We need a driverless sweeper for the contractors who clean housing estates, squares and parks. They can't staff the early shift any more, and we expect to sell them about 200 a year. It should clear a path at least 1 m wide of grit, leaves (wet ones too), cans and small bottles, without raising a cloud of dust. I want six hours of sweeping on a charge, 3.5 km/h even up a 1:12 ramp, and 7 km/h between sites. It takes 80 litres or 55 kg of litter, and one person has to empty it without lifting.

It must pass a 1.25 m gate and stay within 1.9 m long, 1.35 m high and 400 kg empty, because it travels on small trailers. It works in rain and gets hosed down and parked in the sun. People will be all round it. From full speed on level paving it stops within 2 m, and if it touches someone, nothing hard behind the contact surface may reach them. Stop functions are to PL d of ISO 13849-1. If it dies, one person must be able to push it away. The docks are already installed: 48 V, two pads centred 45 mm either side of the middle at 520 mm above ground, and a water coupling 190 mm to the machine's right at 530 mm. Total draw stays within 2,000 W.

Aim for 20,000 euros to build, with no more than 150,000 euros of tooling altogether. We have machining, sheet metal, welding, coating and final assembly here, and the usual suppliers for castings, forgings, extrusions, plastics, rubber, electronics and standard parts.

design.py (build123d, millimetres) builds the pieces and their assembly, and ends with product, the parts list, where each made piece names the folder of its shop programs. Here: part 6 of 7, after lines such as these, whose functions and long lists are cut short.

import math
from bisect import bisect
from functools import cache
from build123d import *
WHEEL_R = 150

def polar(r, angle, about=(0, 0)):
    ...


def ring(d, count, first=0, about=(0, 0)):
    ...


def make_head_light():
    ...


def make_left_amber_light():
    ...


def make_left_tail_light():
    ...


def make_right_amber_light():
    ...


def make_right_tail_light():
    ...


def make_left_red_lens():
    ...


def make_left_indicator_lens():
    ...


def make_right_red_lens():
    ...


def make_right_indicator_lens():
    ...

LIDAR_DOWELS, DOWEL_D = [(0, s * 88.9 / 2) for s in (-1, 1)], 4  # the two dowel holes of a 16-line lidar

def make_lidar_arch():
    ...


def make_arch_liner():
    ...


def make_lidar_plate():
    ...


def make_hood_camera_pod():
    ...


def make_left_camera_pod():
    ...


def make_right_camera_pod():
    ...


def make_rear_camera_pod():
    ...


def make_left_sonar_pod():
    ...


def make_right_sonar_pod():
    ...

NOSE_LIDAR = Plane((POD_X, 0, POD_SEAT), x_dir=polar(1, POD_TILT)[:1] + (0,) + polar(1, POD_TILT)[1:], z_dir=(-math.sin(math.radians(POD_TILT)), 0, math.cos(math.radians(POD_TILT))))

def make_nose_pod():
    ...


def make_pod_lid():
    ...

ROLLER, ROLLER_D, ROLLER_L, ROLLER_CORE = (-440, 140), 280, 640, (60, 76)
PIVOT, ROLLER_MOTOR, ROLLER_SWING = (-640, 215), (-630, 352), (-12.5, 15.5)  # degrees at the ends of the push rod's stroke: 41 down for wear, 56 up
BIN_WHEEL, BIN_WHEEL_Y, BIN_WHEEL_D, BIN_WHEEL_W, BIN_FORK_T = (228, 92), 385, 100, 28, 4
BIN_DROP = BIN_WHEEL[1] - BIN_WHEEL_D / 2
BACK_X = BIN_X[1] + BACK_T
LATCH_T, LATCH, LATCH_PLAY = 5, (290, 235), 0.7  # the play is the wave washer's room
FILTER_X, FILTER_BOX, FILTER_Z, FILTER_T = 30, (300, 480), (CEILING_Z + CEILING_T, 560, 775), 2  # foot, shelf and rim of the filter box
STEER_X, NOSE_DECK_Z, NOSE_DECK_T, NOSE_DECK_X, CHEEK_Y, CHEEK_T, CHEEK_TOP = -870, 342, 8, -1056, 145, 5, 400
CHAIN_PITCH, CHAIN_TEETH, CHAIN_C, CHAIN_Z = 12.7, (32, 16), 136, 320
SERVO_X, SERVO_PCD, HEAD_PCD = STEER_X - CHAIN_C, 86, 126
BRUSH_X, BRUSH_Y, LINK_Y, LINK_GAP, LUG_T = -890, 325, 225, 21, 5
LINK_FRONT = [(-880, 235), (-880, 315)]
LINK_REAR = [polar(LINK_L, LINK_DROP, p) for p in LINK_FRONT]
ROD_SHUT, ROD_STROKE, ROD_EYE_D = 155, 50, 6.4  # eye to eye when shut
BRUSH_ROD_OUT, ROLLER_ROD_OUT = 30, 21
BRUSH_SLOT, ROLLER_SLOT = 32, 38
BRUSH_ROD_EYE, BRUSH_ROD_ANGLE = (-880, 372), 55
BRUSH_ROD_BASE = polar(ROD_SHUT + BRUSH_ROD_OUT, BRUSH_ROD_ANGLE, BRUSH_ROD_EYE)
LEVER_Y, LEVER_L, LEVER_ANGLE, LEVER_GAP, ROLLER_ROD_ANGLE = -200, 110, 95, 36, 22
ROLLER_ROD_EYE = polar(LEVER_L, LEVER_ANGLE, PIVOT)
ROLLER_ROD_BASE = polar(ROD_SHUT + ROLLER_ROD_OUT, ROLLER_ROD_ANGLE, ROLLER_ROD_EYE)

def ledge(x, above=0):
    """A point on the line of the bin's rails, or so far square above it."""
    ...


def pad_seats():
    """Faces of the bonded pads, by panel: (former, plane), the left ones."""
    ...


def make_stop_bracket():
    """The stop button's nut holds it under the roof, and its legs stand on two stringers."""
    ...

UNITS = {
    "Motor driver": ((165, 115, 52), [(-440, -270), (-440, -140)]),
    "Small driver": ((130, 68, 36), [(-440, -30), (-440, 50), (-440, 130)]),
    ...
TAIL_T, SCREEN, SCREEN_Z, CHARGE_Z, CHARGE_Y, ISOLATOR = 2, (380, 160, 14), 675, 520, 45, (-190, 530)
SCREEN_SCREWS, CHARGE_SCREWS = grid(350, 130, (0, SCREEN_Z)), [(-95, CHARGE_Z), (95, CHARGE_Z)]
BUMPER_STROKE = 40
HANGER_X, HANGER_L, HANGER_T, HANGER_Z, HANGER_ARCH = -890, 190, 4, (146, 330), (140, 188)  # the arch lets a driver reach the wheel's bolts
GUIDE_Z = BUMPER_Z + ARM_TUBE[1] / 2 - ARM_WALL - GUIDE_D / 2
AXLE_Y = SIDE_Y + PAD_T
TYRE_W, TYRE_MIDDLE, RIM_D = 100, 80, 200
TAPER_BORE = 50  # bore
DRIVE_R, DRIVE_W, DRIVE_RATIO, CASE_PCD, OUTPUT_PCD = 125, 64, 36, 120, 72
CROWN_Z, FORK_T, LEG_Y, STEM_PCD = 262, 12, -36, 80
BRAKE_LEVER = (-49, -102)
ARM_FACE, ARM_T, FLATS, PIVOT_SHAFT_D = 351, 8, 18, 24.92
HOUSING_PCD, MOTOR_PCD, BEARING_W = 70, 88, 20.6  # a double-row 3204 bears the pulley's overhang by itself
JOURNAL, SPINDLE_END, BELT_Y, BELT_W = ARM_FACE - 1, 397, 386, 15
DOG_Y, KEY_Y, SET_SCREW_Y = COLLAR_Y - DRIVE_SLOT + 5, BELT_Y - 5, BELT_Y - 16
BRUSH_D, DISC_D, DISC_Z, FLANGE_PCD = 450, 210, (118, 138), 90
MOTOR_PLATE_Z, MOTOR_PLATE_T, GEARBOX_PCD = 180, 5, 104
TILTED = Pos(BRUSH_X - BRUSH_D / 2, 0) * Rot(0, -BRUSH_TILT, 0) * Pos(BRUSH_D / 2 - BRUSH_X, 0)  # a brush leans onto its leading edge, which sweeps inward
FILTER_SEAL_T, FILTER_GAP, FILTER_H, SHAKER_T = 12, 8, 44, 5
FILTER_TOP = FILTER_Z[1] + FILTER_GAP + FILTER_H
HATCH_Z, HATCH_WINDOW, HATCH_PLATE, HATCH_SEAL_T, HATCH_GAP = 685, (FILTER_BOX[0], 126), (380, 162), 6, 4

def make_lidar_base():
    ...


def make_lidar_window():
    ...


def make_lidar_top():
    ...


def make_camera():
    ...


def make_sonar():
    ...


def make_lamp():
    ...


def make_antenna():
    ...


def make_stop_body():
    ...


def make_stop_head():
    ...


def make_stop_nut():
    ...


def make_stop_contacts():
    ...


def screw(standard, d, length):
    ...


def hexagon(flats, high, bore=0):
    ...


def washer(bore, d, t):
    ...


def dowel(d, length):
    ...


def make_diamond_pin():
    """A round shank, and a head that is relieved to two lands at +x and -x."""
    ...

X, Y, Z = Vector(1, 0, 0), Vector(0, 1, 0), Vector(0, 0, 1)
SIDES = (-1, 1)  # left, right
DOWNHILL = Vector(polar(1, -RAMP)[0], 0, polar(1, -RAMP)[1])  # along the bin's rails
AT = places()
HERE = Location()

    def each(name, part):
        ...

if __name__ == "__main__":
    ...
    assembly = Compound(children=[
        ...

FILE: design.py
        HERE * make_left_red_lens(),  # Left red lens-1
        HERE * make_right_red_lens(),  # Right red lens-1
        HERE * make_left_indicator_lens(),  # Left indicator lens-1
        HERE * make_right_indicator_lens(),  # Right indicator lens-1
        *each("Lamp", make_lamp()),  # Lamp
        HERE * make_head_light(),  # Head light-1
        HERE * make_left_amber_light(),  # Left amber light-1
        HERE * make_right_amber_light(),  # Right amber light-1
        HERE * make_left_tail_light(),  # Left tail light-1
        HERE * make_right_tail_light(),  # Right tail light-1
        *each("Sonar", make_sonar()),  # Sonar
        HERE * make_left_sonar_pod(),  # Left sonar pod-1
        HERE * make_right_sonar_pod(),  # Right sonar pod-1
        HERE * make_hood_camera_pod(),  # Hood camera pod-1
        HERE * make_left_camera_pod(),  # Left camera pod-1
        HERE * make_right_camera_pod(),  # Right camera pod-1
        HERE * make_rear_camera_pod(),  # Rear camera pod-1
        *each("Camera", make_camera()),  # Camera
        *each("Stop button", make_stop_body()),  # Stop button
        *each("Stop nut", make_stop_nut()),  # Stop nut
        HERE * make_stop_bracket(),  # Stop bracket-1
        *each("Stop button", make_stop_contacts()),  # Stop contacts
        *each("Stop button", make_stop_head()),  # Stop head
        *each("Antenna", make_antenna()),  # Antenna
        *each("Antenna nut", hexagon(15, 2.5, 12)),  # Antenna nut
        HERE * make_arch_liner(),  # Arch liner-1
        HERE * make_lidar_arch(),  # Lidar arch-1
        *each("Lidar plate", make_lidar_plate()),  # Lidar plate
        *each("Lidar dowel", dowel(DOWEL_D, 10)),  # Lidar dowel
        *each("Diamond pin", make_diamond_pin()),  # Diamond pin
        *each("Arch screw", screw("TAPPING", 4.2, 16)),  # Arch screw
        HERE * make_nose_pod(),  # Nose pod-1
        NOSE_LIDAR.location * make_pod_lid(),  # Pod lid-1
        *each("Pod screw", screw("TAPPING", 4.2, 16)),  # Pod screw
        *each("Lidar", make_lidar_base()),  # Lidar base
        *each("Lidar", make_lidar_window()),  # Lidar window
        *each("Lidar", make_lidar_top()),  # Lidar top
        *each("Lidar washer", washer(6.4, 24, 2)),  # Lidar washer
        *each("Lidar screw", screw("ISO4762", 6, 12)),  # Lidar screw
    ])

    def copies(name, *numbers):
        """The copies of a piece with those numbers."""
        return [f"{name}-{k}" for k in numbers]

    def every(*names, of=None):
        return [f"{name}-{k + 1}" for name in names for k in range(len(AT.get(of or name, [HERE])))]

    def half(s, *names, of=None):
        """The left (0) or right (1) copies."""
        return [copy for name in names for found in [every(name, of=of)] for copy in found[s * len(found) // 2:(s + 1) * len(found) // 2]]

    def made(material, finish, *names, **more):
        return {name: {"folder": name.lower().replace(" ", "_"), "material": material, "finish": finish, **more} for name in names}

    def standard(size, *names, **more):
        return {name: {"bought": size, **more} for name in names}

    def bought(what, material, finish, grams, **more):
        return {"bought": what, "material": material, "finish": finish, "grams": grams, **more}

    def thread(d, pitch, start, end, male=False):
        return {"male": male, "d": d, "pitch": pitch, "from": list(start), "to": list(end)}

    def tapped(points, d, pitch, z0, z1):
        return [thread(d, pitch, (*p, z0), (*p, z1)) for p in points]

    STEEL, STRONG = "mild steel S235", "structural steel S355"
    FRAME, WHITE, GLOSS, MATT = "#202225 paint", "#f1f1ec paint", "#0c0d10 paint", "#262a2f paint"
    WHEEL_DRIVE = "wheel drive: brushless motor 48 V 800 W, 3000 rpm at full torque and 6000 with a weakened field, planetary reducer 36:1 with output bearings and lip seal, 12 V spring brake 4 N m with hand release, two-channel safety encoder"
    SERVO = "servo gearmotor 48 V 200 W 3000 rpm, planetary 50:1, keyed 20 mm shaft"
    ROLLER_DRIVE = "brushless motor 48 V 800 W 3000 rpm with Hall sensors, IP65"
    BRUSH_DRIVE = "brushless gear motor 48 V 90 W, 30:1, Hall sensors, lip seal, keyed 15 mm shaft"
    ACTUATOR = "electric linear actuator 12 V, 1000 N, 10 mm/s, stroke 50, self-locking, with end switches, IP65"
    LIDAR, FAN, SHAKER = "16-line lidar 12 V 8 W, Ethernet, IP67", "centrifugal fan with brushless motor 48 V 150 W and its CAN driver, plugged, IP65", "vibration motor 12 V 30 W, 120 N, plugged"
    STOP = "emergency stop button 22 mm, 40 mm head, twist release, 2 NC"
    PIECES = {
        **made(STEEL, FRAME, "Side plate", "Rail", "Cross tube", "Front tube", "Deck", "Bulkhead", "Nose cheek", "Stop pin", "Pod bracket", "Brush mount", "Rod hanger", "Tunnel", "Mouth plate", "Bin rail", "Axle pad", "Pivot boss", "Panel post", "Short post",
               "Hood former", "Front former", "Middle former", "Tail former", "Nose former", "Stringer", "Screw boss", "Tray", "Filter side", "Filter end", "Filter shelf", "Chain guard", "Lever hub", "Lift lever", "Idler arm", "Drive arm",
               "Guard plate", "Door post", "Motor plate", "Carrier cheek", "Bumper bar", "Bumper arm", "Bumper hanger", "Bin bar", "Bin fork", "Shaker frame", "Filter lid", "Tail panel",
               "Bin ceiling", "Switch lug", "Axle rib", "Hatch side", "Filter post", "Filter hatch", "Fan duct", "Side clamp", "Stop pad", "Relief lug", "Lead stay", "Lead wall", "Bin keeper", "Wheel guard"),
        **made("spring steel", "zinc steel", "Bumper spring"),
        **made(STRONG, FRAME, "Nose deck", "Fork crown", "Fork leg", "Bin handle"),
        **made(STRONG, "#8c9092 paint", "Bin back"),
        **made(STEEL, "#c8283c paint", "Bin latch"),
        **made(STEEL, "zinc steel", "Cross clamp", "Tank strap", "Bond pad", "Seam strap", "Head cap", "Hub spacer", "Spindle sleeve", "Brush flange", "Bearing housing", "Surround stay", "Hood stud", "Stop bracket",
               "Spring seat", "Castor plate", "Seal clamp", "Finger pad", "Flank hanger", "Flare hanger"),
        **made(STEEL, "#8c9092 paint", "Latch stud"),
        **made("steel C45", "zinc steel", "Stub axle", "Wheel hub", "Steering head", "Steering stem", "Stem sprocket", "Pivot shaft", "Roller spindle", "Rod pin"),
        **made("stainless steel 303", "stainless steel", "Link pin", "Guide rod"),
        **made("aluminium 6061-T6", "aluminium", "Hub cap", "Lift link"),
        **made("aluminium 5052-H32", "aluminium", "Board cover"),
        **made("aluminium 5052-H32", MATT, "Lidar plate"),
        **made("aluminium 5052-H32", WHITE, "Number plate"),
        **made("copper", "nickel", "Charge contact"),
        **made("rubber NR", "#3f1b20 rubber", "Side skirt", "Front skirt", "Rear skirt"),
        **made("foam", "black foam", "Filter seal", "Hatch seal"),
        **made("rubber EPDM", "black rubber", "Lead seal"),
        **made("ABS", WHITE, "Left flank", "Right flank", "Left trim strip", "Right trim strip", "Left door", "Right door", "Left roller door", "Right roller door", "Nose", "Tail top", "Tail cap"),
        **made("ABS", GLOSS, "Hood", "Roof"),
        **made("ABS", MATT, "Left surround", "Right surround", "Left door foot", "Right door foot", "Left roller cover", "Right roller cover"),
        **made("acrylic", "#e4e4ee plastic", "Head lens"),
        **made("acrylic", "#f5a623 plastic", "Left amber lens", "Right amber lens"),
        **made("resin", "#b0202c plastic", "Left red lens", "Right red lens"),
        **made("resin", "#f5a623 plastic", "Left indicator lens", "Right indicator lens"),
        **made("PA12", GLOSS, "Hood camera pod", "Left camera pod", "Right camera pod", "Rear camera pod"),
        **made("PA12", MATT, "Left sonar pod", "Right sonar pod"),
        **made("ASA", "#3a3c42 plastic", "Lidar arch", "Arch liner"),
        **made("ASA", "#262a2f plastic", "Nose pod", "Pod lid"),
        **made("ABS", "#262a2f plastic", "Belt cover"),
        **made("acetal (POM)", "black plastic", "Charge block"),
        **made("HDPE", "#8c9092 plastic", "Bin"),
        **made("HDPE", "#e8e6dc plastic", "Tank"),
        **made("FR4", "green", "Control board"),
        **standard("ISO4017 M10x20", "Axle bolt"),
        **standard("ISO4017 M6x12", "Battery screw", "Wheel guard bolt"),
        **standard("ISO4017 M6x20", "Servo bolt"),
        **standard("ISO4017 M8x16", "Wheel bolt", "Rim bolt", "End bolt"),
        **standard("ISO4017 M8x20", "Head bolt", "Sprocket bolt"),
        **standard("ISO4017 M8x25", "Crown bolt", "Reducer bolt"),
        **standard("ISO4017 M8x30", "Disc bolt"),
        **standard("ISO4017 M8x45", "Down stop"),
        **standard("ISO4035 M8", "Down stop nut"),
        **standard("ISO4032 M6", "Eye nut"),
        **standard("ISO4762 M4x6", "Cover screw"),
        **standard("ISO4762 M4x8", "Screen screw", "Encoder screw", "Pump screw", "Unit screw"),
        **standard("ISO4762 M4x10", "Cap screw"),
        **standard("ISO4762 M5x8", "Lid screw", "Shaker screw"),
        **standard("ISO4762 M5x12", "Fan screw"),
        **standard("ISO4762 M5x25", "Block screw"),
        **standard("ISO4762 M6x12", "Lidar screw"),
        **standard("ISO4762 M6x16", "Housing screw", "Gearbox screw", "Brush screw"),
        **standard("ISO4762 M6x20", "Motor screw"),
        **standard("ISO4762 M6x35", "Contact screw"),
        **standard("ISO4762 M8x50", "Bin axle"),
        **standard("ISO7380 M5x8", "Door screw", "Tail screw", "Chain guard screw", finish="stainless steel"),
        **standard("ISO7380 M5x10", "Hood screw", "Plate screw", "Belt cover screw", "Seal screw", finish="stainless steel"),
        **standard("ISO7380 M5x12", "Surround screw", "Stay screw", "Skirt screw", finish="stainless steel"),
        **standard("ISO7380 M6x10", "Guard screw", "Strap screw"),
        **standard("ISO7380 M6x20", "Bin bolt"),
        **standard("ISO7380 M6x20", "Arm screw", finish="blackened steel"),
        **standard("ISO7380 M6x25", "Castor bolt"),
        **standard("ISO7045 M3x6", "Board screw"),
        **standard("TAPPING 4.2x16", "Arch screw", "Pod screw"),
        **standard("ISO4026 M6x10", "Sprocket set screw"),
        **standard("ISO4026 M5x6", "Pulley set screw"),
        **standard("CLINCH M4", "Tray nut", "Pump nut"),
        **standard("CLINCH M5", "Skirt nut", "Lid nut", "Hatch nut", "Plate nut", "Seal nut", "Flank nut"),
        **standard("CLINCH M6", "Deck nut", "Wheel guard nut"),
        **standard("ISO7089 M6", "Slot washer"),
        **standard("ISO7040 M5", "Fan nut", "Block nut"),
        **standard("ISO7040 M6", "Bin nut", "Latch nut", "Castor nut"),
        **standard("ISO7040 M8", "Bin axle nut"),
        **standard("ISO2338 6x10", "Latch stop"),
        **standard("ISO2338 4x10", "Lidar dowel", "Contact dowel"),
        **standard("DIN6799 5", "Rod clip"),
        **standard("DIN6799 10", "Link clip"),
        **standard("DIN137 M8", "Latch spring"),
        **standard("STANDOFF M3x8", "Standoff"),
        "Encoder magnet": bought("ring magnet 30 x 44 x 3, magnetised across", "ferrite", "grey steel", 12),
        **{f"Wheel bearing {which} ring": bought("sealed ball bearing 6205-2RS, 25 x 52 x 15", "bearing steel 100Cr6", "ground steel", grams) for which, grams in (("inner", 40), ("outer", 90))},
        **{f"Roller bearing {which} ring": bought("sealed double-row angular contact ball bearing 3204-2RS, 20 x 47 x 20.6", "bearing steel 100Cr6", "ground steel", grams) for which, grams in (("inner", 55), ("outer", 105))},
        "Bearing circlip": bought("bore circlip DIN 472 47 x 1.75, groove 49.5 x 1.85", "spring steel", "blackened spring steel", 6.5, flexible=True),
        "Taper cup": bought("taper roller bearing 32010, 50 x 80 x 20", "bearing steel 100Cr6", "ground steel", 120),
        "Taper cone": bought("taper roller bearing 32010, 50 x 80 x 20", "bearing steel 100Cr6 ring and rollers, pressed steel cage", "ground steel", 260),
        "Stem seal": bought("shaft seal 60 x 80 x 8", "rubber NBR", "black rubber", 30),
        "Stem nut": bought("self-locking shaft nut M50x1.5", "steel", "zinc steel", 150, threads=[thread(TAPER_BORE, 1.5, (0, 0, 0), (0, 0, 11))]),
        "Axle nut": bought("all-metal self-locking thin nut M20x1.5", "steel", "zinc steel", 36, threads=[thread(20, 1.5, (0, 0, 0), (0, 0, 10))]),
        "Diamond pin": bought("diamond locating pin, press-fit shank 4 m6 x 5, head 3.95 x 5", "steel", "ground steel", 1),
        "Lever pin": bought("spring pin ISO 8752, 8 x 40", "spring steel", "oiled spring steel", 9),
        "Drive dog": bought("spring pin ISO 8752, 8 x 75", "spring steel", "oiled spring steel", 17),
        "Axle washer": bought("support washer 20 x 32 x 3", "steel", "steel", 11),
        **{name: bought("large washer ISO7093 M6", "steel", finish, 3) for name, finish in (("Latch washer", "zinc steel"), ("Arm washer", "blackened steel"))},
        "Contact washer": bought("conical spring washer 6.4 x 18 x 1.6, drawn pressed flat", "spring steel", "zinc steel", 3),
        "Contact sleeve": bought("tinned copper spacer 6.4 x 12 x 25", "copper", "nickel", 18),
        "Contact bush": bought("insulating shoulder bush, bore 12, for a 26 mm hole", "PA6-GF30 V0", "black plastic", 9),
        "Contact lug": bought("crimped ring lug M6 for 6 mm2", "copper", "nickel", 3),
        "Ring washer": bought("large washer 5.3 x 30 x 2", "steel", "zinc steel", 11),
        "Shaker ring": bought("rubber buffer ring 16.5 x 30 x 12, 40 Shore A", "rubber NR", "black rubber", 7),
        "Pin spacer": bought("spacer 6.2 x 12 x 7.5", "PA6", "black plastic", 1),
        "Float pin": bought("hardened clevis pin 6 x 50 with a groove for an E-clip", "steel", "zinc steel", 13),
        "Guide bush": bought("flanged dry-running plain bush 20 x 23 x 5.5", "acetal (POM)", "grey plastic", 2),
        "Seat pin": bought("spring pin ISO 8752, 5 x 32", "spring steel", "oiled spring steel", 3),
        "Relief spring": bought("extension spring 1.6 x 15 with open hooks, free length 155, 0.3 N/mm, 6 N initial tension, 40 N as fitted", "stainless spring steel 301", "stainless steel", 55, flexible=True),
        **{f"{name} eye bolt": bought(f"eye bolt DIN 444 M6x{length}", "steel", "zinc steel", grams, threads=[thread(6, 1, (0, 0, -9), (0, 0, -length), True)]) for name, length, grams in (("Lower", 25, 11), ("Upper", 60, 18))},
        **{f"Castor {name}": bought("swivel castor 75 x 25, 100 high, plate 77 x 67, 60 kg", material, finish, grams)
           for name, material, finish, grams in (("top", "steel", "black paint", 120), ("fork", "steel", "black paint", 110), ("wheel", "PA6", "black plastic", 80))},
        **{name: bought("socket screw M5 with a captive washer of 15", "steel", "zinc steel", 4, threads=[thread(5, 0.8, (0, 0, 0), (0, 0, -8.3), True)]) for name in ("Pad screw", "Finger screw", "Flank screw")},
        **{name: bought("star knob DIN 6336, 25 across, stud M5x12", "PA6 and steel", "black plastic", 7, threads=[thread(5, 0.8, (0, 0, 0), (0, 0, -12), True)]) for name in ("Filter screw", "Hatch knob")},
        "Mouth seal": bought("hollow sponge strip 16 x 24, self-adhesive, joined to a frame", "EPDM foam", "black foam", 150),
        **{name: bought("slip-coated hollow sponge seal 16 x 24 on a dense rubber foot, joined to a frame and punched", material, finish, grams)
           for name, material, finish, grams in (("Throat seal", "EPDM foam", "black foam", 160), ("Seal foot", "rubber EPDM", "black rubber", 150))},
        **{name: bought("lap seal strip 24 x 3, cut to length", "rubber EPDM", "black rubber", 90) for name in ("Hood seal", "Roof seal", "Tail seal")},
        "End washer": bought("large washer ISO7093 M8", "steel", "zinc steel", 6),
        **{name: bought("large washer 6.4 x 24 x 2", "steel", "zinc steel", 7) for name in ("Brush washer", "Bin washer", "Castor washer", "Lidar washer")},
        "Drive key": bought("parallel key DIN6885 A 6 x 6 x 20", "steel", "steel", 5),
        "Brush key": bought("parallel key DIN6885 A 5 x 5 x 20", "steel", "steel", 4),
        "Pivot bush": bought("sintered bronze bush 25 x 32 x 25", "sintered bronze", "bronze", 52),
        "Link bush": bought("sintered bronze bush 12 x 16 x 20", "sintered bronze", "bronze", 12),
        "Panel nut": bought("hex lock nut M22x1", "brass", "nickel", 4, threads=[thread(22, 1, (0, 0, 0), (0, 0, 2.5))]),
        "Antenna nut": bought("hex lock nut M12x1", "brass", "nickel", 2, threads=[thread(12, 1, (0, 0, 0), (0, 0, 2.5))]),
        "Switch nut": bought("hex lock nut M12x1, 17 across", "brass", "nickel", 4, threads=[thread(12, 1, (0, 0, 0), (0, 0, 4))]),
        "Bin switch": bought("inductive safety switch M12x1, 12 V, two channels, 4 mm, IP67", "brass", "nickel", 30, threads=[thread(12, 1, (0, 0, -1), (0, 0, -45), True)]),
        "Rear rim": bought("wheel 300 x 100, solid tyre on a six-hole steel rim", "steel", "#15171a paint", 2600),
        "Rear tyre": bought("wheel 300 x 100, solid tyre on a six-hole steel rim", "rubber NR", "#24272b rubber", 4300),
        "Drive rim": bought("drive wheel 250 x 64, solid tyre on a five-hole steel rim", "steel", "#15171a paint", 1700),
        "Drive tyre": bought("drive wheel 250 x 64, solid tyre on a five-hole steel rim", "rubber NR", "#24272b rubber", 1900),
        "Bin wheel": bought("wheel 100 x 28, polyurethane tread, bore 8", "PA6", "black plastic", 70),
        "Bin tyre": bought("wheel 100 x 28, polyurethane tread, bore 8", "polyurethane", "#e9e9e2 plastic", 90),
        "Drive reducer": bought(WHEEL_DRIVE, "steel", "dark grey paint", 3900, threads=tapped(ring(CASE_PCD, 6), 8, 1.25, LEG_Y, LEG_Y + 18)),
        "Drive stator": bought(WHEEL_DRIVE, "steel and copper", "black paint", 2900),
        "Drive rotor": bought(WHEEL_DRIVE, "steel", "steel", 1200),
        "Drive brake": bought(WHEEL_DRIVE, "steel", "zinc steel", 1050, threads=[thread(6, 1, *[(BRAKE_LEVER[0] + deep, 0, BRAKE_LEVER[1]) for deep in (0, 12)])]),
        "Brake lever": bought("ball-end lever M6 for the brake's hand release", "steel", "#c8283c paint", 25, threads=[thread(6, 1, (0, 0, 0), (0, 0, -9), True)]),
        "Drive encoder": bought(WHEEL_DRIVE, "aluminium", "black plastic", 50),
        "Drive output": bought(WHEEL_DRIVE, "steel", "steel", 1250, threads=tapped(ring(OUTPUT_PCD, 5), 8, 1.25, 28, 12)),
        "Servo case": bought(SERVO, "steel and aluminium", "black paint", 3600, threads=tapped(ring(SERVO_PCD, 4, 45), 6, 1, 0, 14)),
        "Servo shaft": bought(SERVO, "steel", "steel", 220),
        "Servo sprocket": bought("sprocket 08B-1, 16 teeth, bore 20, keyway 6", "steel", "steel", 280, threads=[thread(6, 1, (0, 22, -9), (0, 10, -9))]),
        "Chain": bought("roller chain 08B-1, simplex, 46 pitches", "steel", "grey steel", 400),
        "Steering encoder": bought("absolute magnetic ring encoder with a 23 mm bore, 12 V, CAN, IP67", "PBT", "black plastic", 45),
        "Roller motor": bought(ROLLER_DRIVE, "steel and aluminium", "black paint", 4600, threads=tapped(ring(MOTOR_PCD, 4), 6, 1, ARM_FACE, ARM_FACE - 14)),
        "Roller rotor": bought(ROLLER_DRIVE, "steel", "steel", 2300),
        "Roller pulley": bought("timing pulley HTD 5M, 64 teeth, 15 mm belt, finish-bored 20, keyway 6", "aluminium", "aluminium", 370),
        "Motor pulley": bought("timing pulley HTD 5M, 16 teeth, 15 mm belt, finish-bored 14", "steel", "steel", 75, threads=[thread(5, 0.8, (12, 0, SET_SCREW_Y), (7, 0, SET_SCREW_Y))]),
        "Roller belt": bought("high-power timing belt HTD 5M HP, 15 wide, 775 long, for a working pull of 320 N", "rubber CR", "black rubber", 45),
        "Roller brush": bought("roller brush 280 x 640, eight rows of PP tufts on a slotted core", "PP bristles", "#2a2c30 plastic", 3400),
        "Rod housing": bought(ACTUATOR, "aluminium and zinc", "aluminium", 660),
        "Push rod": bought(ACTUATOR, "stainless steel", "chrome", 200),
        "Brush motor": bought(BRUSH_DRIVE, "steel and aluminium", "black paint", 3300, threads=tapped(ring(GEARBOX_PCD, 4, 45), 6, 1, 0, 14)),
        "Brush shaft": bought(BRUSH_DRIVE, "steel", "steel", 170, threads=tapped([(0, 0)], 6, 1, DISC_Z[1] + 0.5, DISC_Z[1] + 18)),
        "Brush disc": bought("side brush 450, nylon tufts in a PP disc", "PP", "#4a5058 plastic", 600),
        "Brush bristles": bought("side brush 450, nylon tufts in a PP disc", "nylon bristles", "#363d46 plastic", 700),
        "Nozzle": bought("anti-drip spray nozzle M10x1 with a 6 mm hose barb", "brass", "brass", 18, threads=[thread(10, 1, (0, 0, 0), (0, 0, 8), True)]),
        "Safety edge": bought("pressure-sensitive safety edge 34 x 23, 2 NC", "rubber EPDM", "#33363a rubber", 550),
        "Filter": bought("pleated polyester panel filter 298 x 430 x 44", "polyester", "#8fb4d8 plastic", 900),
        "Shaker motor": bought(SHAKER, "steel", "zinc steel", 520),
        "Shaker weight": bought(SHAKER, "steel", "steel", 180),
        "Fan case": bought(FAN, "aluminium", "dark grey paint", 2400),
        "Fan wheel": bought(FAN, "PA6", "black plastic", 350),
        "Tank plug": bought("push-in tank plug 40", "rubber EPDM", "blue rubber", 25),
        "Bin bung": bought("push-in drain plug 24", "rubber EPDM", "black rubber", 10),
        "Overflow elbow": bought("push-in tank elbow, bore 19", "rubber EPDM", "black rubber", 22),
        "Level probe": bought("float switch 12 V, two levels, on a push-in plug", "PP and rubber EPDM", "white plastic", 45),
        "Fill valve": bought("solenoid valve 12 V 6 W, normally closed, 10 bar, with a 6 L/min flow regulator and 9 mm hose barbs, IP65", "PA6", "grey plastic", 130),
        "Tank fitting": bought("push-in tank fitting with a 9 mm hose barb", "rubber EPDM", "black rubber", 4),
        "Fill coupling": bought("bulkhead hose coupling M22x1 with check valve and a 9 mm hose barb", "brass", "brass", 85, threads=[thread(22, 1, (0, 0, 0), (0, 0, -12), True)]),
        "Pump": bought("diaphragm pump 12 V 20 W with check valve, 2 L/min", "steel and PP", "black plastic", 380),
        "Battery": bought("lithium iron phosphate battery 48 V 140 Ah with protection board, thermistors, switched charge port with 30 A fuse, and CAN, IP65", "steel case", "#2b4a78 paint", 58000),
        "Motor driver": bought("brushless motor driver 48 V, 25 A, 75 A peak, CAN, safe torque off and a forward inhibit input, IP65", "aluminium", "black paint", 1100),
        "Small driver": bought("brushless servo driver 48 V, 6 A, 18 A peak, CAN, safe torque off, IP65", "aluminium", "black paint", 350),
        "Navigation unit": bought("inertial unit, satellite receiver and mobile router, 12 V 8 W, IP65", "aluminium", "aluminium", 450),
        "Contactor": bought("sealed contactor 48 V 100 A with precharge and mirror contact, coil 12 V, IP67", "PBT", "black plastic", 420),
        "Main fuse": bought("fuse 80 A 58 V in its sealed holder, IP67", "PBT", "grey plastic", 120),
        "Fuse block": bought("sealed three-way fuse block 58 V with fuses of 20 A, 10 A and 5 A, IP67", "PBT", "grey plastic", 90),
        "Minus bar": bought("covered bus bar 100 A, four studs", "PBT and brass", "black plastic", 70),
        "Safety controller": bought("safety controller 12 V 5 W, PL d, five two-channel inputs, encoder input for safely limited speed, contactor feedback, five short-proof timed outputs of 2 A, CAN, IP65", "PBT", "yellow plastic", 350),
        "Tilt sensor": bought("safety tilt sensor steadied by a gyro, 12 V 1 W, PL d, two-channel output, IP67", "PBT", "yellow plastic", 100),
        "Sonar monitor": bought("safety evaluation unit for six ultrasonic sensors, 12 V 3 W, PL d, range 2.5 m, two-channel output, CAN, IP65", "PBT", "yellow plastic", 250),
        "Brake chopper": bought("brake chopper for a 48 V bus with its 0.7 ohm resistor, clamps at 56 V, 80 A peak, 3 kJ a stop, IP65", "aluminium", "aluminium", 380),
        "Converter": bought("isolated converter 48 V to 12 V, 300 W, IP67", "aluminium", "aluminium", 850),
        "Computer": bought("fanless computer 12 V 60 W with Ethernet switch, CAN and fused sensor ports, IP65", "aluminium", "dark grey paint", 2900),
        "Screen": bought("outdoor status screen with speaker, 12 V 10 W", "aluminium", "#b9bcba paint", 900, threads=tapped([(y, z - SCREEN_Z) for y, z in SCREEN_SCREWS], 4, 0.7, 0, 9)),
        "Isolator": bought("battery isolator switch 48 V 100 A", "PA6", "black plastic", 110, threads=[thread(22, 1, (0, 0, 0), (0, 0, -14), True)]),
        "Lamp": bought("sealed LED lamp 22 mm, 12 V 2 W", "PC", "white plastic", 12),
        "Head light": bought("flexible LED light bar 444 x 44, white, 12 V 10 W, IP67", "TPU", "white plastic", 130),
        **{f"{name} amber light": bought("flexible LED light bar 182 x 44, amber, 12 V 5 W, IP67", "TPU", "#f5a623 plastic", 60) for name in ("Left", "Right")},
        **{f"{name} tail light": bought("flexible LED light bar 128 x 44, red, 12 V 3 W, IP67", "TPU", "#b0202c plastic", 42) for name in ("Left", "Right")},
        "Dock eye": bought("infrared docking receiver 22 mm, 12 V, CAN, IP67", "PC", "#14161a plastic", 15),
        "Sonar": bought("ultrasonic sensor 22 mm, 12 V, IP67", "PBT", "#3c4046 plastic", 15),
        "Camera": bought("camera module 16 mm with a flat, 12 V 1 W, IP67", "aluminium", "#70757c paint", 8),
        "Stop button": bought(STOP, "pa6", "#b8bbbd plastic", 14, threads=[thread(22, 1.5, (0, 0, -13), (0, 0, -0.5), True)]),
        "Stop head": bought(STOP, "pa6", "#c21d2c plastic", 14),
        "Stop nut": bought(STOP, "pa6", "grey plastic", 4, threads=[thread(22, 1.5, (0, 0, -8.122), (0, 0, -2.024))]),
        "Stop contacts": bought(STOP, "pa6", "grey plastic", 28),
        "Cable bush": bought("push-in cable bush for a 40 mm hole", "rubber EPDM", "black rubber", 5),
        "Tray bush": bought("push-in cable bush for a 26 mm hole", "rubber EPDM", "black rubber", 2),
        "Grommet": bought("push-in grommet for a 10 mm hole, bore 5", "rubber EPDM", "black rubber", 1),
        "Antenna": bought("satellite and mobile antenna, M12 stud", "ASA", "black plastic", 140, threads=[thread(12, 1, (0, 0, 0), (0, 0, -14), True)]),
        "Lidar base": bought(LIDAR, "aluminium", "aluminium", 330, threads=tapped([(0, 0)], 6, 1, 0, 9)),
        "Lidar window": bought(LIDAR, "PC", "#14233c plastic", 380),
        "Lidar top": bought(LIDAR, "aluminium", "aluminium", 120),
    }

    NAMED = ("left", "right")
    PANELS = {"flank": ("Left flank-1", "Right flank-1"), "roof": ("Roof-1",) * 2, "tail top": ("Tail top-1",) * 2, "tail cap": ("Tail cap-1",) * 2, "nose": ("Nose-1",) * 2}
    PAD_ON = dict(zip(every("Bond pad"), [panel for name, seats in pad_seats().items() for panel in PANELS.get(name, ()) for _ in seats]))
    FORMERS = ["Hood former-1", "Front former-1", "Middle former-1", "Tail former-1"]
    HANGERS = [copy for k in (0, 1) for copy in half(k, "Flank hanger", "Flare hanger")]

    def joined(kind, firsts, seconds):
        """Each of the first copies with the second ones in turn, an even share to each."""
        firsts, seconds = ([c] if isinstance(c, str) else c for c in (firsts, seconds))
        return [[first, seconds[k * len(seconds) // len(firsts)], kind] for k, first in enumerate(firsts)]

    SIDE_PLATES, FILTER_WALLS = every("Side plate"), every("Filter side", "Hatch side", "Filter end")
    # Welds are MIG fillets and stitches. Glue is a structural acrylic, clear silicone at lenses, lamps and sonars, and the foam's own adhesive.
    # Screws in tapped steel and in clinch nuts go in with thread locker, and bearing rings with retaining compound; neither is listed as a join
    JOINS = [
        *[j for name in ("Rail", "Bin rail", "Bin keeper", "Axle pad", "Axle rib", "Pivot boss", "Panel post") for j in joined("weld", every(name), SIDE_PLATES)],
        *[j for name in ("Tunnel-1", "Mouth plate-1", "Bin ceiling-1", "Bulkhead-1", "Front tube-1") for j in joined("weld", SIDE_PLATES, name)],
        *[j for rail in every("Rail") for j in joined("weld", [*every("Cross tube"), "Deck-1"], rail)],
        *joined("weld", every("Nose cheek", "Nose deck", "Brush mount", "Front tube") + ["Cross tube-1"], "Bulkhead-1"),
        *joined("weld", every("Nose cheek", "Stop pin", "Pod bracket"), "Nose deck-1"),
        *joined("weld", every("Rod hanger", "Axle rib") + FILTER_WALLS + FORMERS[1:], "Deck-1"),
        *joined("weld", FILTER_WALLS + ["Mouth plate-1"], "Bin ceiling-1"), *joined("weld", FILTER_WALLS + every("Filter post"), "Filter shelf-1"),
        *joined("weld", "Switch lug-1", "Side plate-1"), *joined("weld", every("Bumper hanger"), every("Nose cheek")), *joined("weld", "Fan duct-1", "Tail panel-1"),
        *[j for name in ("Hood former-1", "Nose former-1") for j in joined("weld", every("Nose cheek"), name)],
        *joined("weld", every("Stringer"), FORMERS[:3]), *joined("weld", every("Stringer"), FORMERS[1:]), *joined("weld", FORMERS[1:3], "Tray-1"),
        *joined("weld", every("Screw boss"), ["Hood former-1", "Cross tube-3"]), *joined("weld", every("Short post"), ["Tail former-1", "Drive arm-1"]),
        *joined("weld", "Fork leg-1", "Fork crown-1"), *joined("weld", every("Lift lever"), "Lever hub-1"),
        *joined("weld", every("Brush mount"), every("Stop pad")), *joined("weld", every("Relief lug", "Lead stay"), "Hood former-1"), *joined("weld", every("Lead wall"), "Tray-1"),
        *joined("press", every("Guide bush"), every("Bumper hanger") * 2), *joined("press", every("Guide rod", "Spring seat"), every("Seat pin") * 2), *joined("press", every("Wheel guard nut"), "Wheel guard-1"),
        *joined("press", every("Seal nut"), "Bin ceiling-1"), *joined("press", every("Flank nut"), HANGERS), *joined("glue", HANGERS, PANELS["flank"]), *joined("glue", every("Finger pad"), PANELS["flank"]),
        *joined("weld", every("Door post"), every("Guard plate")), *joined("weld", every("Carrier cheek"), every("Motor plate")),
        *joined("weld", every("Bumper arm"), "Bumper bar-1"),
        *joined("weld", every("Bin handle", "Bin bar", "Latch stud", "Latch stop"), "Bin back-1"), *joined("weld", every("Bin fork"), "Bin bar-1"),
        *joined("press", every("Wheel bearing outer ring", of="Wheel bearing"), copies("Wheel hub", 1, 2)), *joined("press", every("Hub cap"), copies("Wheel hub", 1, 2)),
        *joined("press", copies("Taper cup", 1, 2) + ["Stem seal-1"], "Steering head-1"), *joined("press", copies("Taper cone", 1, 2), "Steering stem-1"),
        *joined("press", every("Pivot bush"), every("Pivot boss")), *joined("press", every("Link bush"), every("Lift link")),
        *joined("press", copies("Roller bearing outer ring", 1, 2), every("Bearing housing")), *joined("snap", every("Bearing circlip"), every("Bearing housing")), *joined("press", every("Drive dog"), every("Roller spindle")),
        *joined("press", ["Pivot shaft-1", "Lever hub-1"], "Lever pin-1"), *joined("press", every("Standoff", "Tray nut", "Tray bush"), "Tray-1"), *joined("press", "Grommet-1", "Filter lid-1"), *joined("press", every("Tank plug", "Tank fitting", "Overflow elbow", "Level probe"), "Tank-1"),
        *joined("press", "Bin bung-1", "Bin-1"), *joined("press", every("Hatch nut"), "Hatch side-1"), *joined("press", every("Lidar dowel", "Diamond pin"), "Lidar plate-1"), *joined("press", every("Contact dowel"), "Charge block-1"),

        *joined("press", every("Deck nut", "Pump nut"), "Deck-1"), *joined("press", every("Lid nut"), every("Filter side", "Hatch side") * 2), *joined("press", every("Plate nut"), "Nose former-1"),
        *joined("press", every("Skirt nut"), [*every("Guard plate"), "Tunnel-1", "Mouth plate-1"]),
        *joined("press", every("Cable bush"), ["Deck-1"] * 2 + every("Bulkhead", "Nose deck", "Lead stay")),
        *joined("glue", "Encoder magnet-1", "Steering stem-1"), *joined("glue", "Safety edge-1", "Bumper bar-1"),
        *joined("glue", "Mouth seal-1", "Mouth plate-1"), *joined("glue", every("Filter seal", "Hatch seal"), every("Filter shelf", "Hatch side")), *joined("glue", every("Lead seal"), every("Lead wall")),
        *joined("glue", every("Hood seal", "Roof seal", "Tail seal"), every("Roof", "Tail top", "Tail cap")), *joined("glue", every("Hood stud"), "Hood-1"), *joined("glue", "Stop bracket-1", "Roof-1"),
        *joined("glue", every("Surround stay"), every("Left surround", "Right surround")),
        *[[pad, panel, "glue"] for pad, panel in PAD_ON.items()],
        *joined("glue", every("Seam strap"), PANELS["flank"]),
        *joined("glue", half(0, "Seam strap")[-3:] + half(1, "Seam strap")[-3:], ["Left trim strip-1", "Right trim strip-1"]),
        *joined("glue", every("Head lens", "Left amber lens", "Right amber lens", "Head light", "Left amber light", "Right amber light") + every("Sonar")[:4], "Nose-1"),
        *joined("glue", every("Left red lens", "Right red lens", "Left indicator lens", "Right indicator lens", "Left tail light", "Right tail light", "Lamp"), "Tail cap-1"),
        *joined("glue", every("Sonar")[4:6], PANELS["flank"]), *joined("glue", copies("Sonar", 7, 9), every("Left sonar pod", "Right sonar pod")),
        *joined("glue", copies("Sonar", 8, 10) + every("Left sonar pod", "Right sonar pod"), every("Left surround", "Right surround") * 2), *joined("glue", every("Sonar")[10:] + ["Dock eye-1"], "Tail panel-1"),
        *joined("glue", every("Camera"), every("Hood camera pod", "Left camera pod", "Right camera pod", "Rear camera pod")),
        *joined("glue", every("Hood camera pod", "Left camera pod", "Right camera pod", "Rear camera pod", "Lidar arch"), ["Hood-1", "Roof-1", "Roof-1", "Tail top-1", "Roof-1"]),
        *joined("glue", "Arch liner-1", "Lidar arch-1"), *joined("glue", "Pod lid-1", "Nose pod-1"),
    ]

    BODIES = {
        "frame": ["Deck-1"],
        "fork": every("Fork crown", "Fork leg", "Steering stem", "Crown bolt", "Stem sprocket", "Sprocket bolt", "Stem nut", "Encoder magnet", "Drive reducer", "Drive stator", "Drive brake", "Brake lever", "Drive encoder", "Reducer bolt") + copies("Taper cone", 1, 2),
        "drive wheel": every("Drive output", "Drive rim", "Drive tyre", "Rim bolt"),
        "drive rotor": ["Drive rotor-1"],
        "servo shaft": every("Servo shaft", "Servo sprocket", "Sprocket set screw") + ["Drive key-1"],
        "cradle": every("Pivot shaft", "Lever hub", "Lift lever", "Lever pin", "Idler arm", "Drive arm", "Bearing housing", "Bearing circlip", "Housing screw", "Roller motor", "Motor screw", "Roller belt", "Belt cover", "Belt cover screw")
        + copies("Short post", 3, 4) + half(1, "Slot washer") + [c for name in ("End washer", "End bolt", "Roller bearing outer ring") for c in copies(name, 1, 2)],
        "roller rod pin": every("Float pin", "Pin spacer") + ["Rod clip-6"],
        "bumper": every("Bumper bar", "Safety edge", "Bumper arm", "Arm washer", "Arm screw", "Guide rod", "Spring seat", "Seat pin"),
        "roller": every("Roller brush", "Roller spindle", "Drive dog", "Spindle sleeve", "Roller pulley") + half(1, "End washer", "End bolt") + copies("Roller bearing inner ring", 1, 2) + ["Drive key-2"],
        "roller rotor": every("Roller rotor", "Motor pulley", "Pulley set screw"),
        "roller rod housing": ["Rod housing-3"],
        "roller rod": ["Push rod-3"],
        "fan wheel": ["Fan wheel-1"],
        "shaker weight": ["Shaker weight-1"],
        "bin": every("Bin", "Bin back", "Bin bolt", "Bin washer", "Bin nut", "Bin bung", "Bin handle", "Bin bar", "Bin fork", "Bin axle", "Bin axle nut", "Latch stop", "Latch stud", "Latch spring", "Latch washer", "Latch nut",
                     "Castor plate", "Castor top", "Castor bolt", "Castor washer", "Castor nut"),
    }

    def hinge(name, on, moves, point, axis, y=0, **more):
        return {"name": name, "type": "hinge", "on": on, "moves": moves, "at": list(point) if len(tuple(point)) == 3 else [point[0], y, point[1]], "axis": list(axis), **more}

    def push_rod(name, stem, lifted, base, eye, angle, y, out, slot, lowered, way):
        """A push rod's stroke, with its pin at the slot's end; and the pin's run along the slot, once the rod has lowered its load as far as that goes. way: 1 if it lifts by pushing."""
        u, v = polar(-1, angle)
        stroke = [-out, ROD_STROKE - out]
        return [
            {"name": f"{name} lift", "type": "slide", "on": f"{stem} housing", "moves": stem, "at": [base[0], y, base[1]], "axis": [u, 0, v], "range": stroke, "after": {f"{name} float.slide": 0}},
            {"name": f"{name} float", "type": "turn-slide", "on": lifted, "moves": f"{stem} pin", "at": [eye[0], y, eye[1]], "axis": [-way * u, 0, -way * v], "about": [0, 1, 0], "range": [0, slot],
             "after": {f"{name} lift": lowered}, "holds_by": "load"},
        ]

    def pinned(a, b, point, y):
        return {"between": [a, b], "at": [point[0], y, point[1]], "axis": [0, 1, 0]}

    BIN_RUN = int(BIN_DROP / -DOWNHILL.Z)  # there its wheels and castors are on the ground, and it is wheeled away
    ON_STOP = 4  # so much more of a side brush's rod sets the link on its down stop; the rest of the stroke, the pin runs on in its slot
    JOINTS = [
        hinge("steering", "frame", "fork", (STEER_X, 0, CHAIN_Z), Z, range=[-70, 70]),
        hinge("drive", "fork", "drive wheel", (STEER_X, DRIVE_R), -Y),
        hinge("drive rotor", "fork", "drive rotor", (STEER_X, DRIVE_R), -Y),
        hinge("steering servo", "frame", "servo shaft", (SERVO_X, 0, CHAIN_Z), Z),
        hinge("cradle pivot", "frame", "cradle", PIVOT, -Y),
        hinge("roller", "cradle", "roller", ROLLER, Y),  # against the wheels: its bristles throw the litter forward and up the tunnel
        hinge("roller rotor", "cradle", "roller rotor", ROLLER_MOTOR, Y, BELT_Y),
        hinge("roller rod swing", "frame", "roller rod housing", ROLLER_ROD_BASE, Y, LEVER_Y),
        *push_rod("roller", "roller rod", "cradle", ROLLER_ROD_BASE, ROLLER_ROD_EYE, ROLLER_ROD_ANGLE, LEVER_Y, ROLLER_ROD_OUT, ROLLER_SLOT, -ROLLER_ROD_OUT, 1),
        {"name": "bumper", "type": "slide", "on": "frame", "moves": "bumper", "at": [HANGER_X, 0, GUIDE_Z], "axis": list(X), "range": [0, BUMPER_STROKE]},
        hinge("fan", "frame", "fan wheel", (FILTER_X, 0, FILTER_Z[2]), -Z),  # clockwise from above, toward its outlet
        hinge("shaker", "frame", "shaker weight", (FILTER_X, FILTER_TOP + SHAKER_T + 26), Y),
        {"name": "bin", "type": "slide", "on": "frame", "moves": "bin", "at": [0, 0, ledge(0)[1]], "axis": list(DOWNHILL), "range": [0, BIN_RUN], "comes_out": True, "after": {"left latch": 90, "right latch": 90}, "holds_by": "hand"},
    ]
    LOOPS = [pinned("roller rod", "roller rod pin", ROLLER_ROD_EYE, LEVER_Y)]
    # Rated: the motor's torque at its power and 3000 rpm, times the gearing, less its losses. The steering is held to 60 degrees a second by its driver, and the roller to 16 N m, which its belt bears.
    ROD_DRIVE = {"rated": 1000, "peak": 1000, "speed": 10, "brake": True}  # a push rod has no brake: its screw locks itself
    DRIVES = [
        {"joint": "drive", "by": ["Drive stator-1", "Drive rotor-1"], "rated": 84, "peak": 250, "speed": 1000, "brake": True},
        {"joint": "steering", "by": ["Servo case-1", "Servo shaft-1"], "rated": 54, "peak": 150, "speed": 60},
        {"joint": "roller", "by": ["Roller motor-1", "Roller rotor-1"], "rated": 9.6, "peak": 16, "speed": 4500},
        {"joint": "roller lift", "by": ["Rod housing-3", "Push rod-3"], **ROD_DRIVE},
        {"joint": "fan", "by": ["Fan case-1", "Fan wheel-1"], "rated": 0.45, "peak": 0.9, "speed": 18000},
        {"joint": "shaker", "by": ["Shaker motor-1", "Shaker weight-1"], "rated": 0.07, "peak": 0.2, "speed": 18000},
    ]
    BRUSH_AXIS = Plane(TILTED).z_dir
    for k, (s, name) in enumerate(zip(SIDES, NAMED)):
        one, y = lambda *names: [f"{piece}-{k + 1}" for piece in names], s * LINK_Y
        BODIES |= {
            f"{name} wheel": one("Wheel hub", "Hub cap", "Rear rim", "Rear tyre") + half(k, "Wheel bolt") + half(k, "Wheel bearing outer ring", of="Wheel bearing"),
            f"{name} lower link": half(k, "Lift link")[:1] + half(k, "Link bush")[:2],
            f"{name} upper link": half(k, "Lift link")[1:] + half(k, "Link bush")[2:],
            f"{name} carrier": one("Motor plate", "Brush motor", "Nozzle", "Lower eye bolt") + half(k, "Eye nut")[:1] + half(k, "Carrier cheek", "Gearbox screw") + half(k, "Link pin")[2:] + half(k, "Link clip")[2:],
            f"{name} rod pin": [f"Rod pin-{2 * k + 2}", f"Rod clip-{2 * k + 2}"],
            f"{name} brush": one("Brush shaft", "Brush flange", "Brush key", "Brush washer", "Brush screw", "Brush disc", "Brush bristles") + half(k, "Disc bolt"),
            f"{name} rod housing": one("Rod housing"),
            f"{name} rod": one("Push rod"),
            f"{name} latch": one("Bin latch"),
            f"{name} bin wheel": one("Bin wheel", "Bin tyre"),
            f"{name} castor": one("Castor fork"),
            f"{name} castor wheel": one("Castor wheel"),
        }
        JOINTS += [
            hinge(f"{name} wheel", "frame", f"{name} wheel", (0, WHEEL_R), -Y, s * (AXLE_Y + TYRE_MIDDLE)),
            hinge(f"{name} lower link", "frame", f"{name} lower link", LINK_REAR[0], Y, y),
            hinge(f"{name} upper link", "frame", f"{name} upper link", LINK_REAR[1], Y, y),
            hinge(f"{name} carrier", f"{name} lower link", f"{name} carrier", LINK_FRONT[0], Y, y),
            hinge(f"{name} rod swing", "frame", f"{name} rod housing", BRUSH_ROD_BASE, Y, y),
            *push_rod(f"{name} brush", f"{name} rod", f"{name} carrier", BRUSH_ROD_BASE, BRUSH_ROD_EYE, BRUSH_ROD_ANGLE, y, BRUSH_ROD_OUT, BRUSH_SLOT, ON_STOP, -1),
            hinge(f"{name} brush", f"{name} carrier", f"{name} brush", (AT["Brush"][k] * Pos(0, 0, DISC_Z[1])).position, BRUSH_AXIS * s),
            hinge(f"{name} latch", "bin", f"{name} latch", (BACK_X, s * LATCH[0], LATCH[1]), X * -s, range=[0, 90], holds_by=one("Latch spring", "Bin latch")),
            hinge(f"{name} bin wheel", "bin", f"{name} bin wheel", BIN_WHEEL, Y, s * BIN_WHEEL_Y),
            hinge(f"{name} castor", "bin", f"{name} castor", AT["Castor fork"][k].position, Z),
            hinge(f"{name} castor wheel", f"{name} castor", f"{name} castor wheel", AT["Castor wheel"][k].position, Y),
        ]
        LOOPS += [pinned(f"{name} upper link", f"{name} carrier", LINK_FRONT[1], y), pinned(f"{name} rod", f"{name} rod pin", BRUSH_ROD_EYE, y)]
        DRIVES += [
            {"joint": f"{name} brush", "by": one("Brush motor", "Brush shaft"), "rated": 6.9, "peak": 17, "speed": 600},
            {"joint": f"{name} brush lift", "by": one("Rod housing", "Push rod"), **ROD_DRIVE},
        ]

    # ---------------------------------------------------------------- order of assembly
    def put(what, way=None, travel=60):
        step = {"put": [what] if isinstance(what, str) else list(what)}
        return [step if way is None else {**step, "from": list(way), "travel": travel}]

    def led(what, *path):
        return [{"put": [what] if isinstance(what, str) else list(what), "path": [list(move) for move in path]}]

    def singly(what, travel, way=1):
        return [step for copy in what for step in axially([copy], travel, way)]

    def axially(what, travel=30, way=1, of=None):
        """Copies that come in along their own z; those that come the same way share a step."""
        ways = {}
        for copy in every(what, of=of) if isinstance(what, str) else what:
            name, _, number = copy.rpartition("-")
            ways.setdefault(tuple(round(way * c, 3) for c in Plane(AT[of or name][int(number) - 1]).z_dir), []).append(copy)
        return [step for z, found in ways.items() for step in put(found, z, travel)]

    def clips(pins, name):
        """The E-clips of pins, from the side."""
        return [step for number in (int(pin.rpartition("-")[2]) for pin in pins) for step in put(f"{name}-{number}", -Plane(AT[name][number - 1]).x_dir, 18 if name == "Link clip" else 10)]

    def clipped(pins, name):
        return axially(pins, 45) + clips(pins, name)

    def group(name, *parts):
        return [{"group": name, "steps": [step for part in parts for step in part]}]

    def outward(name, travel=60):
        return [step for k, s in enumerate(SIDES) for step in put(half(k, name), Y * s, travel)]

    def pads_of(panel):
        return axially([pad for pad, on in PAD_ON.items() if on == panel], 15, -1)

    def screws_of(panel):
        return [pad.replace("Bond pad", "Pad screw") for pad, on in PAD_ON.items() if on == panel]

    def from_inside(screws, *path):
        """Screws of the panels, each brought along a path whose y is mirrored with its side."""
        found = [(copy, Plane(AT["Pad screw"][int(copy.rpartition("-")[2]) - 1])) for copy in screws]
        return [step for copy, seat in found for step in led(copy, seat.z_dir * 12, *[(x, math.copysign(1, seat.origin.Y) * y, z) for x, y, z in path])]

    def through_hatch(what, lift):
        return led(what, (0, 0, lift), (0, 640, 0))

    def through_top(name, *path):
        return [step for copy in every(name) for step in led(copy, *path, (0, 0, 260))]

    ORDER = [
        *put("Side plate-1"), *put("Rail-1", Y), *put(["Bin rail-1", "Bin keeper-1"], Y), *put(every("Cross tube", "Front tube"), Y),
        *group("tunnel", put("Tunnel-1"), axially(every("Skirt nut")[8:12], 10)), *put("@tunnel", Y), *group("mouth", put("Mouth plate-1"), axially(every("Skirt nut")[12:], 10)), *put("@mouth", Y),
        *group("ceiling", put("Bin ceiling-1"), axially("Seal nut", 10)), *put("@ceiling", Y), *put("Rail-2", Y), *put(["Bin rail-2", "Bin keeper-2"], Y), *put("Side plate-2", Y), *outward("Axle pad"), *outward("Axle rib"), *outward("Pivot boss"), *outward("Panel post"), *put("Switch lug-1", -Y),
        *put("Bulkhead-1", -X), *put(every("Brush mount"), -X), *put(every("Stop pad"), -X), *put(every("Nose cheek"), -X), *put("Nose deck-1", -X, 330), *put(every("Stop pin"), -Z), *put("Pod bracket-1", -X), *outward("Bumper hanger", 10),
        *group("deck", put("Deck-1"), put(every("Deck nut", "Pump nut"), -Z, 10), put(every("Rod hanger"), -Z)), *put("@deck", Z, 140),
        *group("filter box", put("Filter side-1"), put(every("Filter shelf"), Y), put(every("Filter post"), Z), put("Filter end-1", -X), put("Filter end-2", X), put("Hatch side-1", Y), axially("Lid nut", 10), axially("Hatch nut", 10)), *put("@filter box", Z, 90),
        *put(FORMERS, Z), *put(every("Relief lug"), -X), *put("Lead stay-1", X), *group("nose former", put("Nose former-1"), axially("Plate nut", 10)), *put("@nose former", Z), *put(every("Stringer")[:1], Y, 30), *put(every("Stringer")[1:2], -Y, 30), *axially("Screw boss"), *put(every("Stringer")[2::2], -Z), *put(every("Stringer")[3::2], -Z),
        *group("tray", put("Tray-1"), put(every("Lead wall"), Z), put(every("Standoff", "Tray nut"), -Z, 12)), *put("@tray", -Y, 780), *put(every("Short post")[:2], X), *put(every("Tray bush"), -Z, 12), *axially("Pivot bush"), *led(copies("Cable bush", 1, 2), (0, 0, 15), (-70, 0, 0), (0, 0, 750)), *singly(every("Cable bush")[2:], 15),
        *put("Mouth seal-1", X), *put(every("Throat seal", "Seal foot"), -Z), *put("Seal clamp-1", -Z), *axially("Seal screw"), *put("Filter seal-1", Z, 220), *put("Hatch seal-1", Y), *axially("Bin switch"), *axially("Switch nut", 35),
        # steering and drive wheel
        *group("head", put("Steering head-1"), put("Taper cup-1", -Z), put("Taper cup-2", Z)), *led("@head", (0, 0, 12), (50, 0, 0), (0, 0, 230), (0, 110, 0), (0, 0, 520)), *singly(every("Head bolt"), 25),
        *group("stem", put("Steering stem-1"), put("Encoder magnet-1", Z), put("Stem sprocket-1", Z, 150), axially("Sprocket bolt"), put("Stem seal-1", Z, 130), put("Taper cone-1", Z, 120)),
        *put("@stem", -Z, 130), *put("Taper cone-2", Z, 42), *put("Stem nut-1", Z, 22), *put("Head cap-1", Z, 10), *axially("Cap screw", 12), *put("Steering encoder-1", Z, 8), *axially("Encoder screw", 8),
        *group("servo", put(["Servo case-1", "Servo shaft-1"]), put("Drive key-1", X)), *put("@servo", Z, 140), *axially(half(0, "Slot washer")), *axially("Servo bolt"),
        *put("Servo sprocket-1", -Z, 40), *axially("Sprocket set screw"), {"put": ["Chain-1"], "in_place": "wound"}, *put("Chain guard-1", -Z), *axially("Chain guard screw"),
        *group("fork", put("Fork crown-1"), put("Fork leg-1", -Z)), *put("@fork", -Z, 20), *axially("Crown bolt"),
        *put(every("Drive reducer", "Drive stator", "Drive brake", "Drive encoder", "Drive rotor", "Drive output"), Y, 100), *axially("Reducer bolt"), *axially("Brake lever", 12),
        *put(every("Drive rim", "Drive tyre"), Y, 70), *axially("Rim bolt"),
        *group("wheel guard", put("Wheel guard-1"), axially("Wheel guard nut", 10)), *put("@wheel guard", -Z, 140), *axially("Wheel guard bolt"),
        # the bumper's guides
        *axially("Guide bush", 10), *put(every("Spring seat"), -Z), *put(every("Bumper spring"), -Z), *put(every("Guide rod"), -X, 220), *axially("Seat pin", 40),
        # main roller
        *put(every("Front skirt", "Rear skirt"), -Z, 30), *put(every("Cross clamp"), -Z, 30), *axially(half(1, "Skirt screw"), 12),
        *led(["Rod housing-3", "Push rod-3"], (-30, 0, 0), (0, 0, 175), (0, 130, 0), (-100, 0, 0), (0, 0, 600)),
        *group("lever", put("Lever hub-1"), put("Lift lever-1", -Y), put("Lift lever-2", Y)), *led("@lever", (-12, 0, 0), (0, 0, -300)), *put("Pivot shaft-1", -Y, 720), *put("Lever pin-1", -X, 45),
        *led("Rod pin-5", (0, -43, 0), (-130, 0, 0), (0, 0, 750)), *put(every("Pin spacer"), Z, 30), *led("Float pin-1", (0, -53, 0), (0, 0, 110), (0, 50, 0), (0, 0, 640)), *clips(copies("Rod pin", 5, 6), "Rod clip"),
        *group("left spindle", put("Roller spindle-1"), put("Drive dog-1", X, 80)), *group("right spindle", put("Roller spindle-2"), put("Drive dog-2", X, 80)),
        *group("roller", put("Roller brush-1"), put("@left spindle", -Y), put("@right spindle", Y)), *put("@roller", -Y, 760),
    ]
    for k, (s, name) in enumerate(zip(SIDES, NAMED)):
        one, out = lambda *names: [f"{piece}-{k + 1}" for piece in names], Y * s
        rings = lambda n: [f"Wheel bearing {which} ring-{2 * k + n}" for which in ("inner", "outer")]
        ORDER += [
            *group(f"{name} guard", put(one("Guard plate")), axially(every("Skirt nut")[4 * k:4 * k + 4], 10), put(one("Door post"), out), put(one("Side skirt"), out), put(one("Side clamp"), out), axially(every("Skirt screw")[4 * k:4 * k + 4])),
            *put(f"@{name} guard", out, 80), *axially(half(k, "Guard screw")),
            *group(f"{name} arm", put("Drive arm-1") + put(copies("Short post", 3, 4), Y) if k else put("Idler arm-1"), put(one("Bearing housing"), out), axially(half(k, "Housing screw")), put(one("Roller bearing inner ring", "Roller bearing outer ring"), out), put(one("Bearing circlip"), out),
                   *([put(every("Roller motor", "Roller rotor"), -Y), axially(half(1, "Slot washer")), axially("Motor screw")] if k else [])),
            *put(f"@{name} arm", out, 220),
            *(led("Drive key-2", (5, 0, 0), (0, 40, 0)) + put("Roller pulley-1", Y) + put("Motor pulley-1", Y) + axially("Pulley set screw") + [{"put": ["Roller belt-1"], "in_place": "wound"}] if k else put("Spindle sleeve-1", -Y)),
            *put(copies("End washer", k + 1, k + 3), out), *put(copies("End bolt", k + 1, k + 3), out), *(put("Belt cover-1", Y) + axially("Belt cover screw") if k else []),
            # rear wheel
            *put(one("Stub axle"), out), *axially(half(k, "Axle bolt")),
            *group(f"{name} hub", put(one("Wheel hub")), put(rings(1), -out), put(one("Hub spacer"), out), put(rings(2), out)), *put(f"@{name} hub", out, 90),
            *put(one("Axle washer"), out), *put(one("Axle nut"), out), *put(one("Hub cap"), out), *put(one("Rear rim", "Rear tyre"), out, 100), *axially(half(k, "Wheel bolt")),
            # side brush
            *[step for n in (0, 1) for step in group(f"{name} link {n + 1}", put(half(k, "Lift link")[n]), put(half(k, "Link bush")[2 * n:2 * n + 2], out, 30)) + put(f"@{name} link {n + 1}", -X, 50)],
            *group(f"{name} carrier", put(one("Motor plate")), put(half(k, "Carrier cheek"), BRUSH_AXIS)), *put(f"@{name} carrier", -Z, 200),
            *clipped(half(k, "Link pin"), "Link clip"), *led(one("Rod housing", "Push rod"), (-24, 0, 0), (0, 0, 65), (18, 0, 0), (0, 0, 700)), *clipped(copies("Rod pin", 2 * k + 1, 2 * k + 2), "Rod clip"),
            *put(one("Brush motor", "Brush shaft"), BRUSH_AXIS, 55), *axially(half(k, "Gearbox screw")), *put(one("Brush key"), Plane(TILTED).x_dir, 15), *put(one("Brush flange"), -BRUSH_AXIS, 40), *axially(one("Brush washer")), *axially(one("Brush screw")),
            *group(f"{name} down stop", put(one("Down stop")), put(one("Down stop nut"), Z, 45)), *put(f"@{name} down stop", -Z, 40),
            *axially(one("Lower eye bolt"), 15), *axially(half(k, "Eye nut")[:1], 12),
            *group(f"{name} upper eye", put(one("Upper eye bolt")), put(half(k, "Eye nut")[1], Z, 40)), *put(f"@{name} upper eye", -Z, 35), *axially(half(k, "Eye nut")[2:]), {"put": one("Relief spring"), "in_place": "threaded"},
            *put(one("Nozzle"), -BRUSH_AXIS), *put(one("Brush disc", "Brush bristles"), -BRUSH_AXIS, 25), *axially(half(k, "Disc bolt"), 35),
        ]
    ORDER += [
        *group("bumper", put("Bumper bar-1"), put(every("Bumper arm"), X), put("Safety edge-1", -X)), *put("@bumper", -X, 140), *axially("Arm washer", 15), *axially("Arm screw"),
        # dust, water and electrics
        *group("lid", put("Filter lid-1"), put(every("Fan case", "Fan wheel"), Z), axially("Fan screw"), axially("Fan nut"), put("Grommet-1", Z)), *put("@lid", Z, 20), *axially("Lid screw"),
        *through_hatch("Filter-1", 120), *group("shaker", put("Shaker frame-1"), put(every("Shaker motor", "Shaker weight"), Z), axially("Shaker screw")), *through_hatch("@shaker", 20),
        *[step for copy in every("Shaker ring", "Ring washer", "Filter screw") for step in through_hatch(copy, 80)],
        {**led("Filter hatch-1", (-10, 40, -30), (-80, 60, 15), (0, 120, 0))[0], "turn": {"at": list(AT["Filter hatch"][0].position + X * HATCH_PLATE[0] / 2), "axis": list(-Z), "angle": 18}}, *axially("Hatch knob"),
        *group("tank", put("Tank-1"), put("Tank plug-1", Z), axially("Tank fitting"), axially("Overflow elbow"), axially("Level probe", 330)), *led("@tank", (0, 0, 130), (-50, 0, 0), (0, 0, 500)), *put("Tank strap-1", Z, 620), *axially("Strap screw"), *put("Pump-1", Z), *led("Fill valve-1", (0, 0, 20), (0, 100, 0)), *singly(every("Pump screw"), 50),
        *singly([copy for copy in every(*UNITS) if copy != "Computer-1"], 80), *led("Computer-1", (0, 0, 90), (-90, 0, 0), (0, 500, 0)), *singly(every("Unit screw"), 90), *put("Control board-1", Z, 90), *singly(every("Board screw"), 90), *put(every("Lead seal"), Z), *put("Board cover-1", Z, 100), *singly(every("Cover screw"), 90),
        *put("Battery-1", -Y, 720), *axially("Battery screw"),
        *group("tail panel", put("Tail panel-1"), put("Fan duct-1", -X), axially(every("Sonar")[10:] + ["Dock eye-1"]), put("Screen-1", X), axially("Screen screw"), put("Charge block-1", X), axially("Block screw"), axially("Block nut"), put(every("Contact sleeve", "Contact dowel"), X), put(every("Charge contact"), X), axially("Contact bush"), axially("Contact lug"), axially("Contact washer"), axially("Contact screw", 40), put(every("Isolator", "Fill coupling"), X), put(every("Panel nut"), -X)),
        *put("@tail panel", X), *axially("Tail screw"),
    ]
    for k, (s, name) in enumerate(zip(SIDES, ("Left", "Right"))):  # the shell
        ORDER += [
            *group(f"{name.lower()} flank", put(f"{name} flank-1"), pads_of(f"{name} flank-1"), axially(half(k, "Seam strap", "Finger pad"), 15, -1), put(half(k, "Flank hanger", "Flare hanger"), Y * -s, 20), axially(half(k, "Flank nut"), 10),
                   put(f"{name} trim strip-1", Y * s), axially([f"Sonar-{5 + k}"])), *put(f"@{name.lower()} flank", Y * s, 100),
            *from_inside(screws_of(f"{name} flank-1")[:2], (0, -80, 0), (0, 0, 600)), *singly(screws_of(f"{name} flank-1")[2:] + half(k, "Finger screw", "Flank screw"), 50),
            *group(f"{name.lower()} surround", put(f"{name} surround-1"), axially(half(k, "Surround stay")), put(f"{name} sonar pod-1", (1, s, 0)), axially(copies("Sonar", 7 + 2 * k, 8 + 2 * k))), *put(f"@{name.lower()} surround", Y * s, 170), *axially(half(k, "Stay screw"), 16),
            *put(every(f"{name} door foot", f"{name} roller cover"), Y * s), *axially(half(k, "Surround screw")),
        ]
    ORDER += [
        *group("nose", put("Nose-1"), pads_of("Nose-1"), put("Head light-1", X), put("Left amber light-1", (1, 1, 0)), put("Right amber light-1", (1, -1, 0)), axially(every("Sonar")[:4]), put("Head lens-1", -X), put("Left amber lens-1", (-1, -1, 0)), put("Right amber lens-1", (-1, 1, 0))),
        *put("@nose", -X, 150), *from_inside(screws_of("Nose-1"), (75, 0, 0), (0, 0, 800)), *put("Number plate-1", -X), *axially("Plate screw"),
        *group("nose lidar", put("Pod lid-1"), put(["Lidar base-2", "Lidar window-2", "Lidar top-2"], NOSE_LIDAR.z_dir), axially("Lidar washer"), axially(["Lidar screw-2"])),
        *group("pod", put("Nose pod-1"), put("@nose lidar", NOSE_LIDAR.z_dir)), *put("@pod", -X, 120), *axially("Pod screw"),
        *group("tail cap", put("Tail cap-1"), pads_of("Tail cap-1"), put(every("Left tail light", "Right tail light"), -X), axially("Lamp"), put("Tail seal-1", (-1, 0, -1)), put(every("Left red lens", "Right red lens"), X), put("Left indicator lens-1", -Y), put("Right indicator lens-1", Y)), *put("@tail cap", X, 140), *singly(screws_of("Tail cap-1")[::2], 90), *from_inside(screws_of("Tail cap-1")[1::2], (0, -100, 0), (-80, 0, 0), (0, 0, 600)),
        *group("tail top", put("Tail top-1"), pads_of("Tail top-1"), put("Roof seal-1", -Z), put("Rear camera pod-1", Z), axially(["Camera-4"])), *put("@tail top", Z, 150), *singly(screws_of("Tail top-1"), 100),
        *group("lidar", put("Lidar plate-1"), put(every("Lidar dowel", "Diamond pin"), Z), put(["Lidar base-1", "Lidar window-1", "Lidar top-1"], Z), axially(["Lidar screw-1"])),
        *group("arch", put("Lidar arch-1"), put("Arch liner-1", -Z, 100), put("@lidar", Z), axially("Arch screw")),
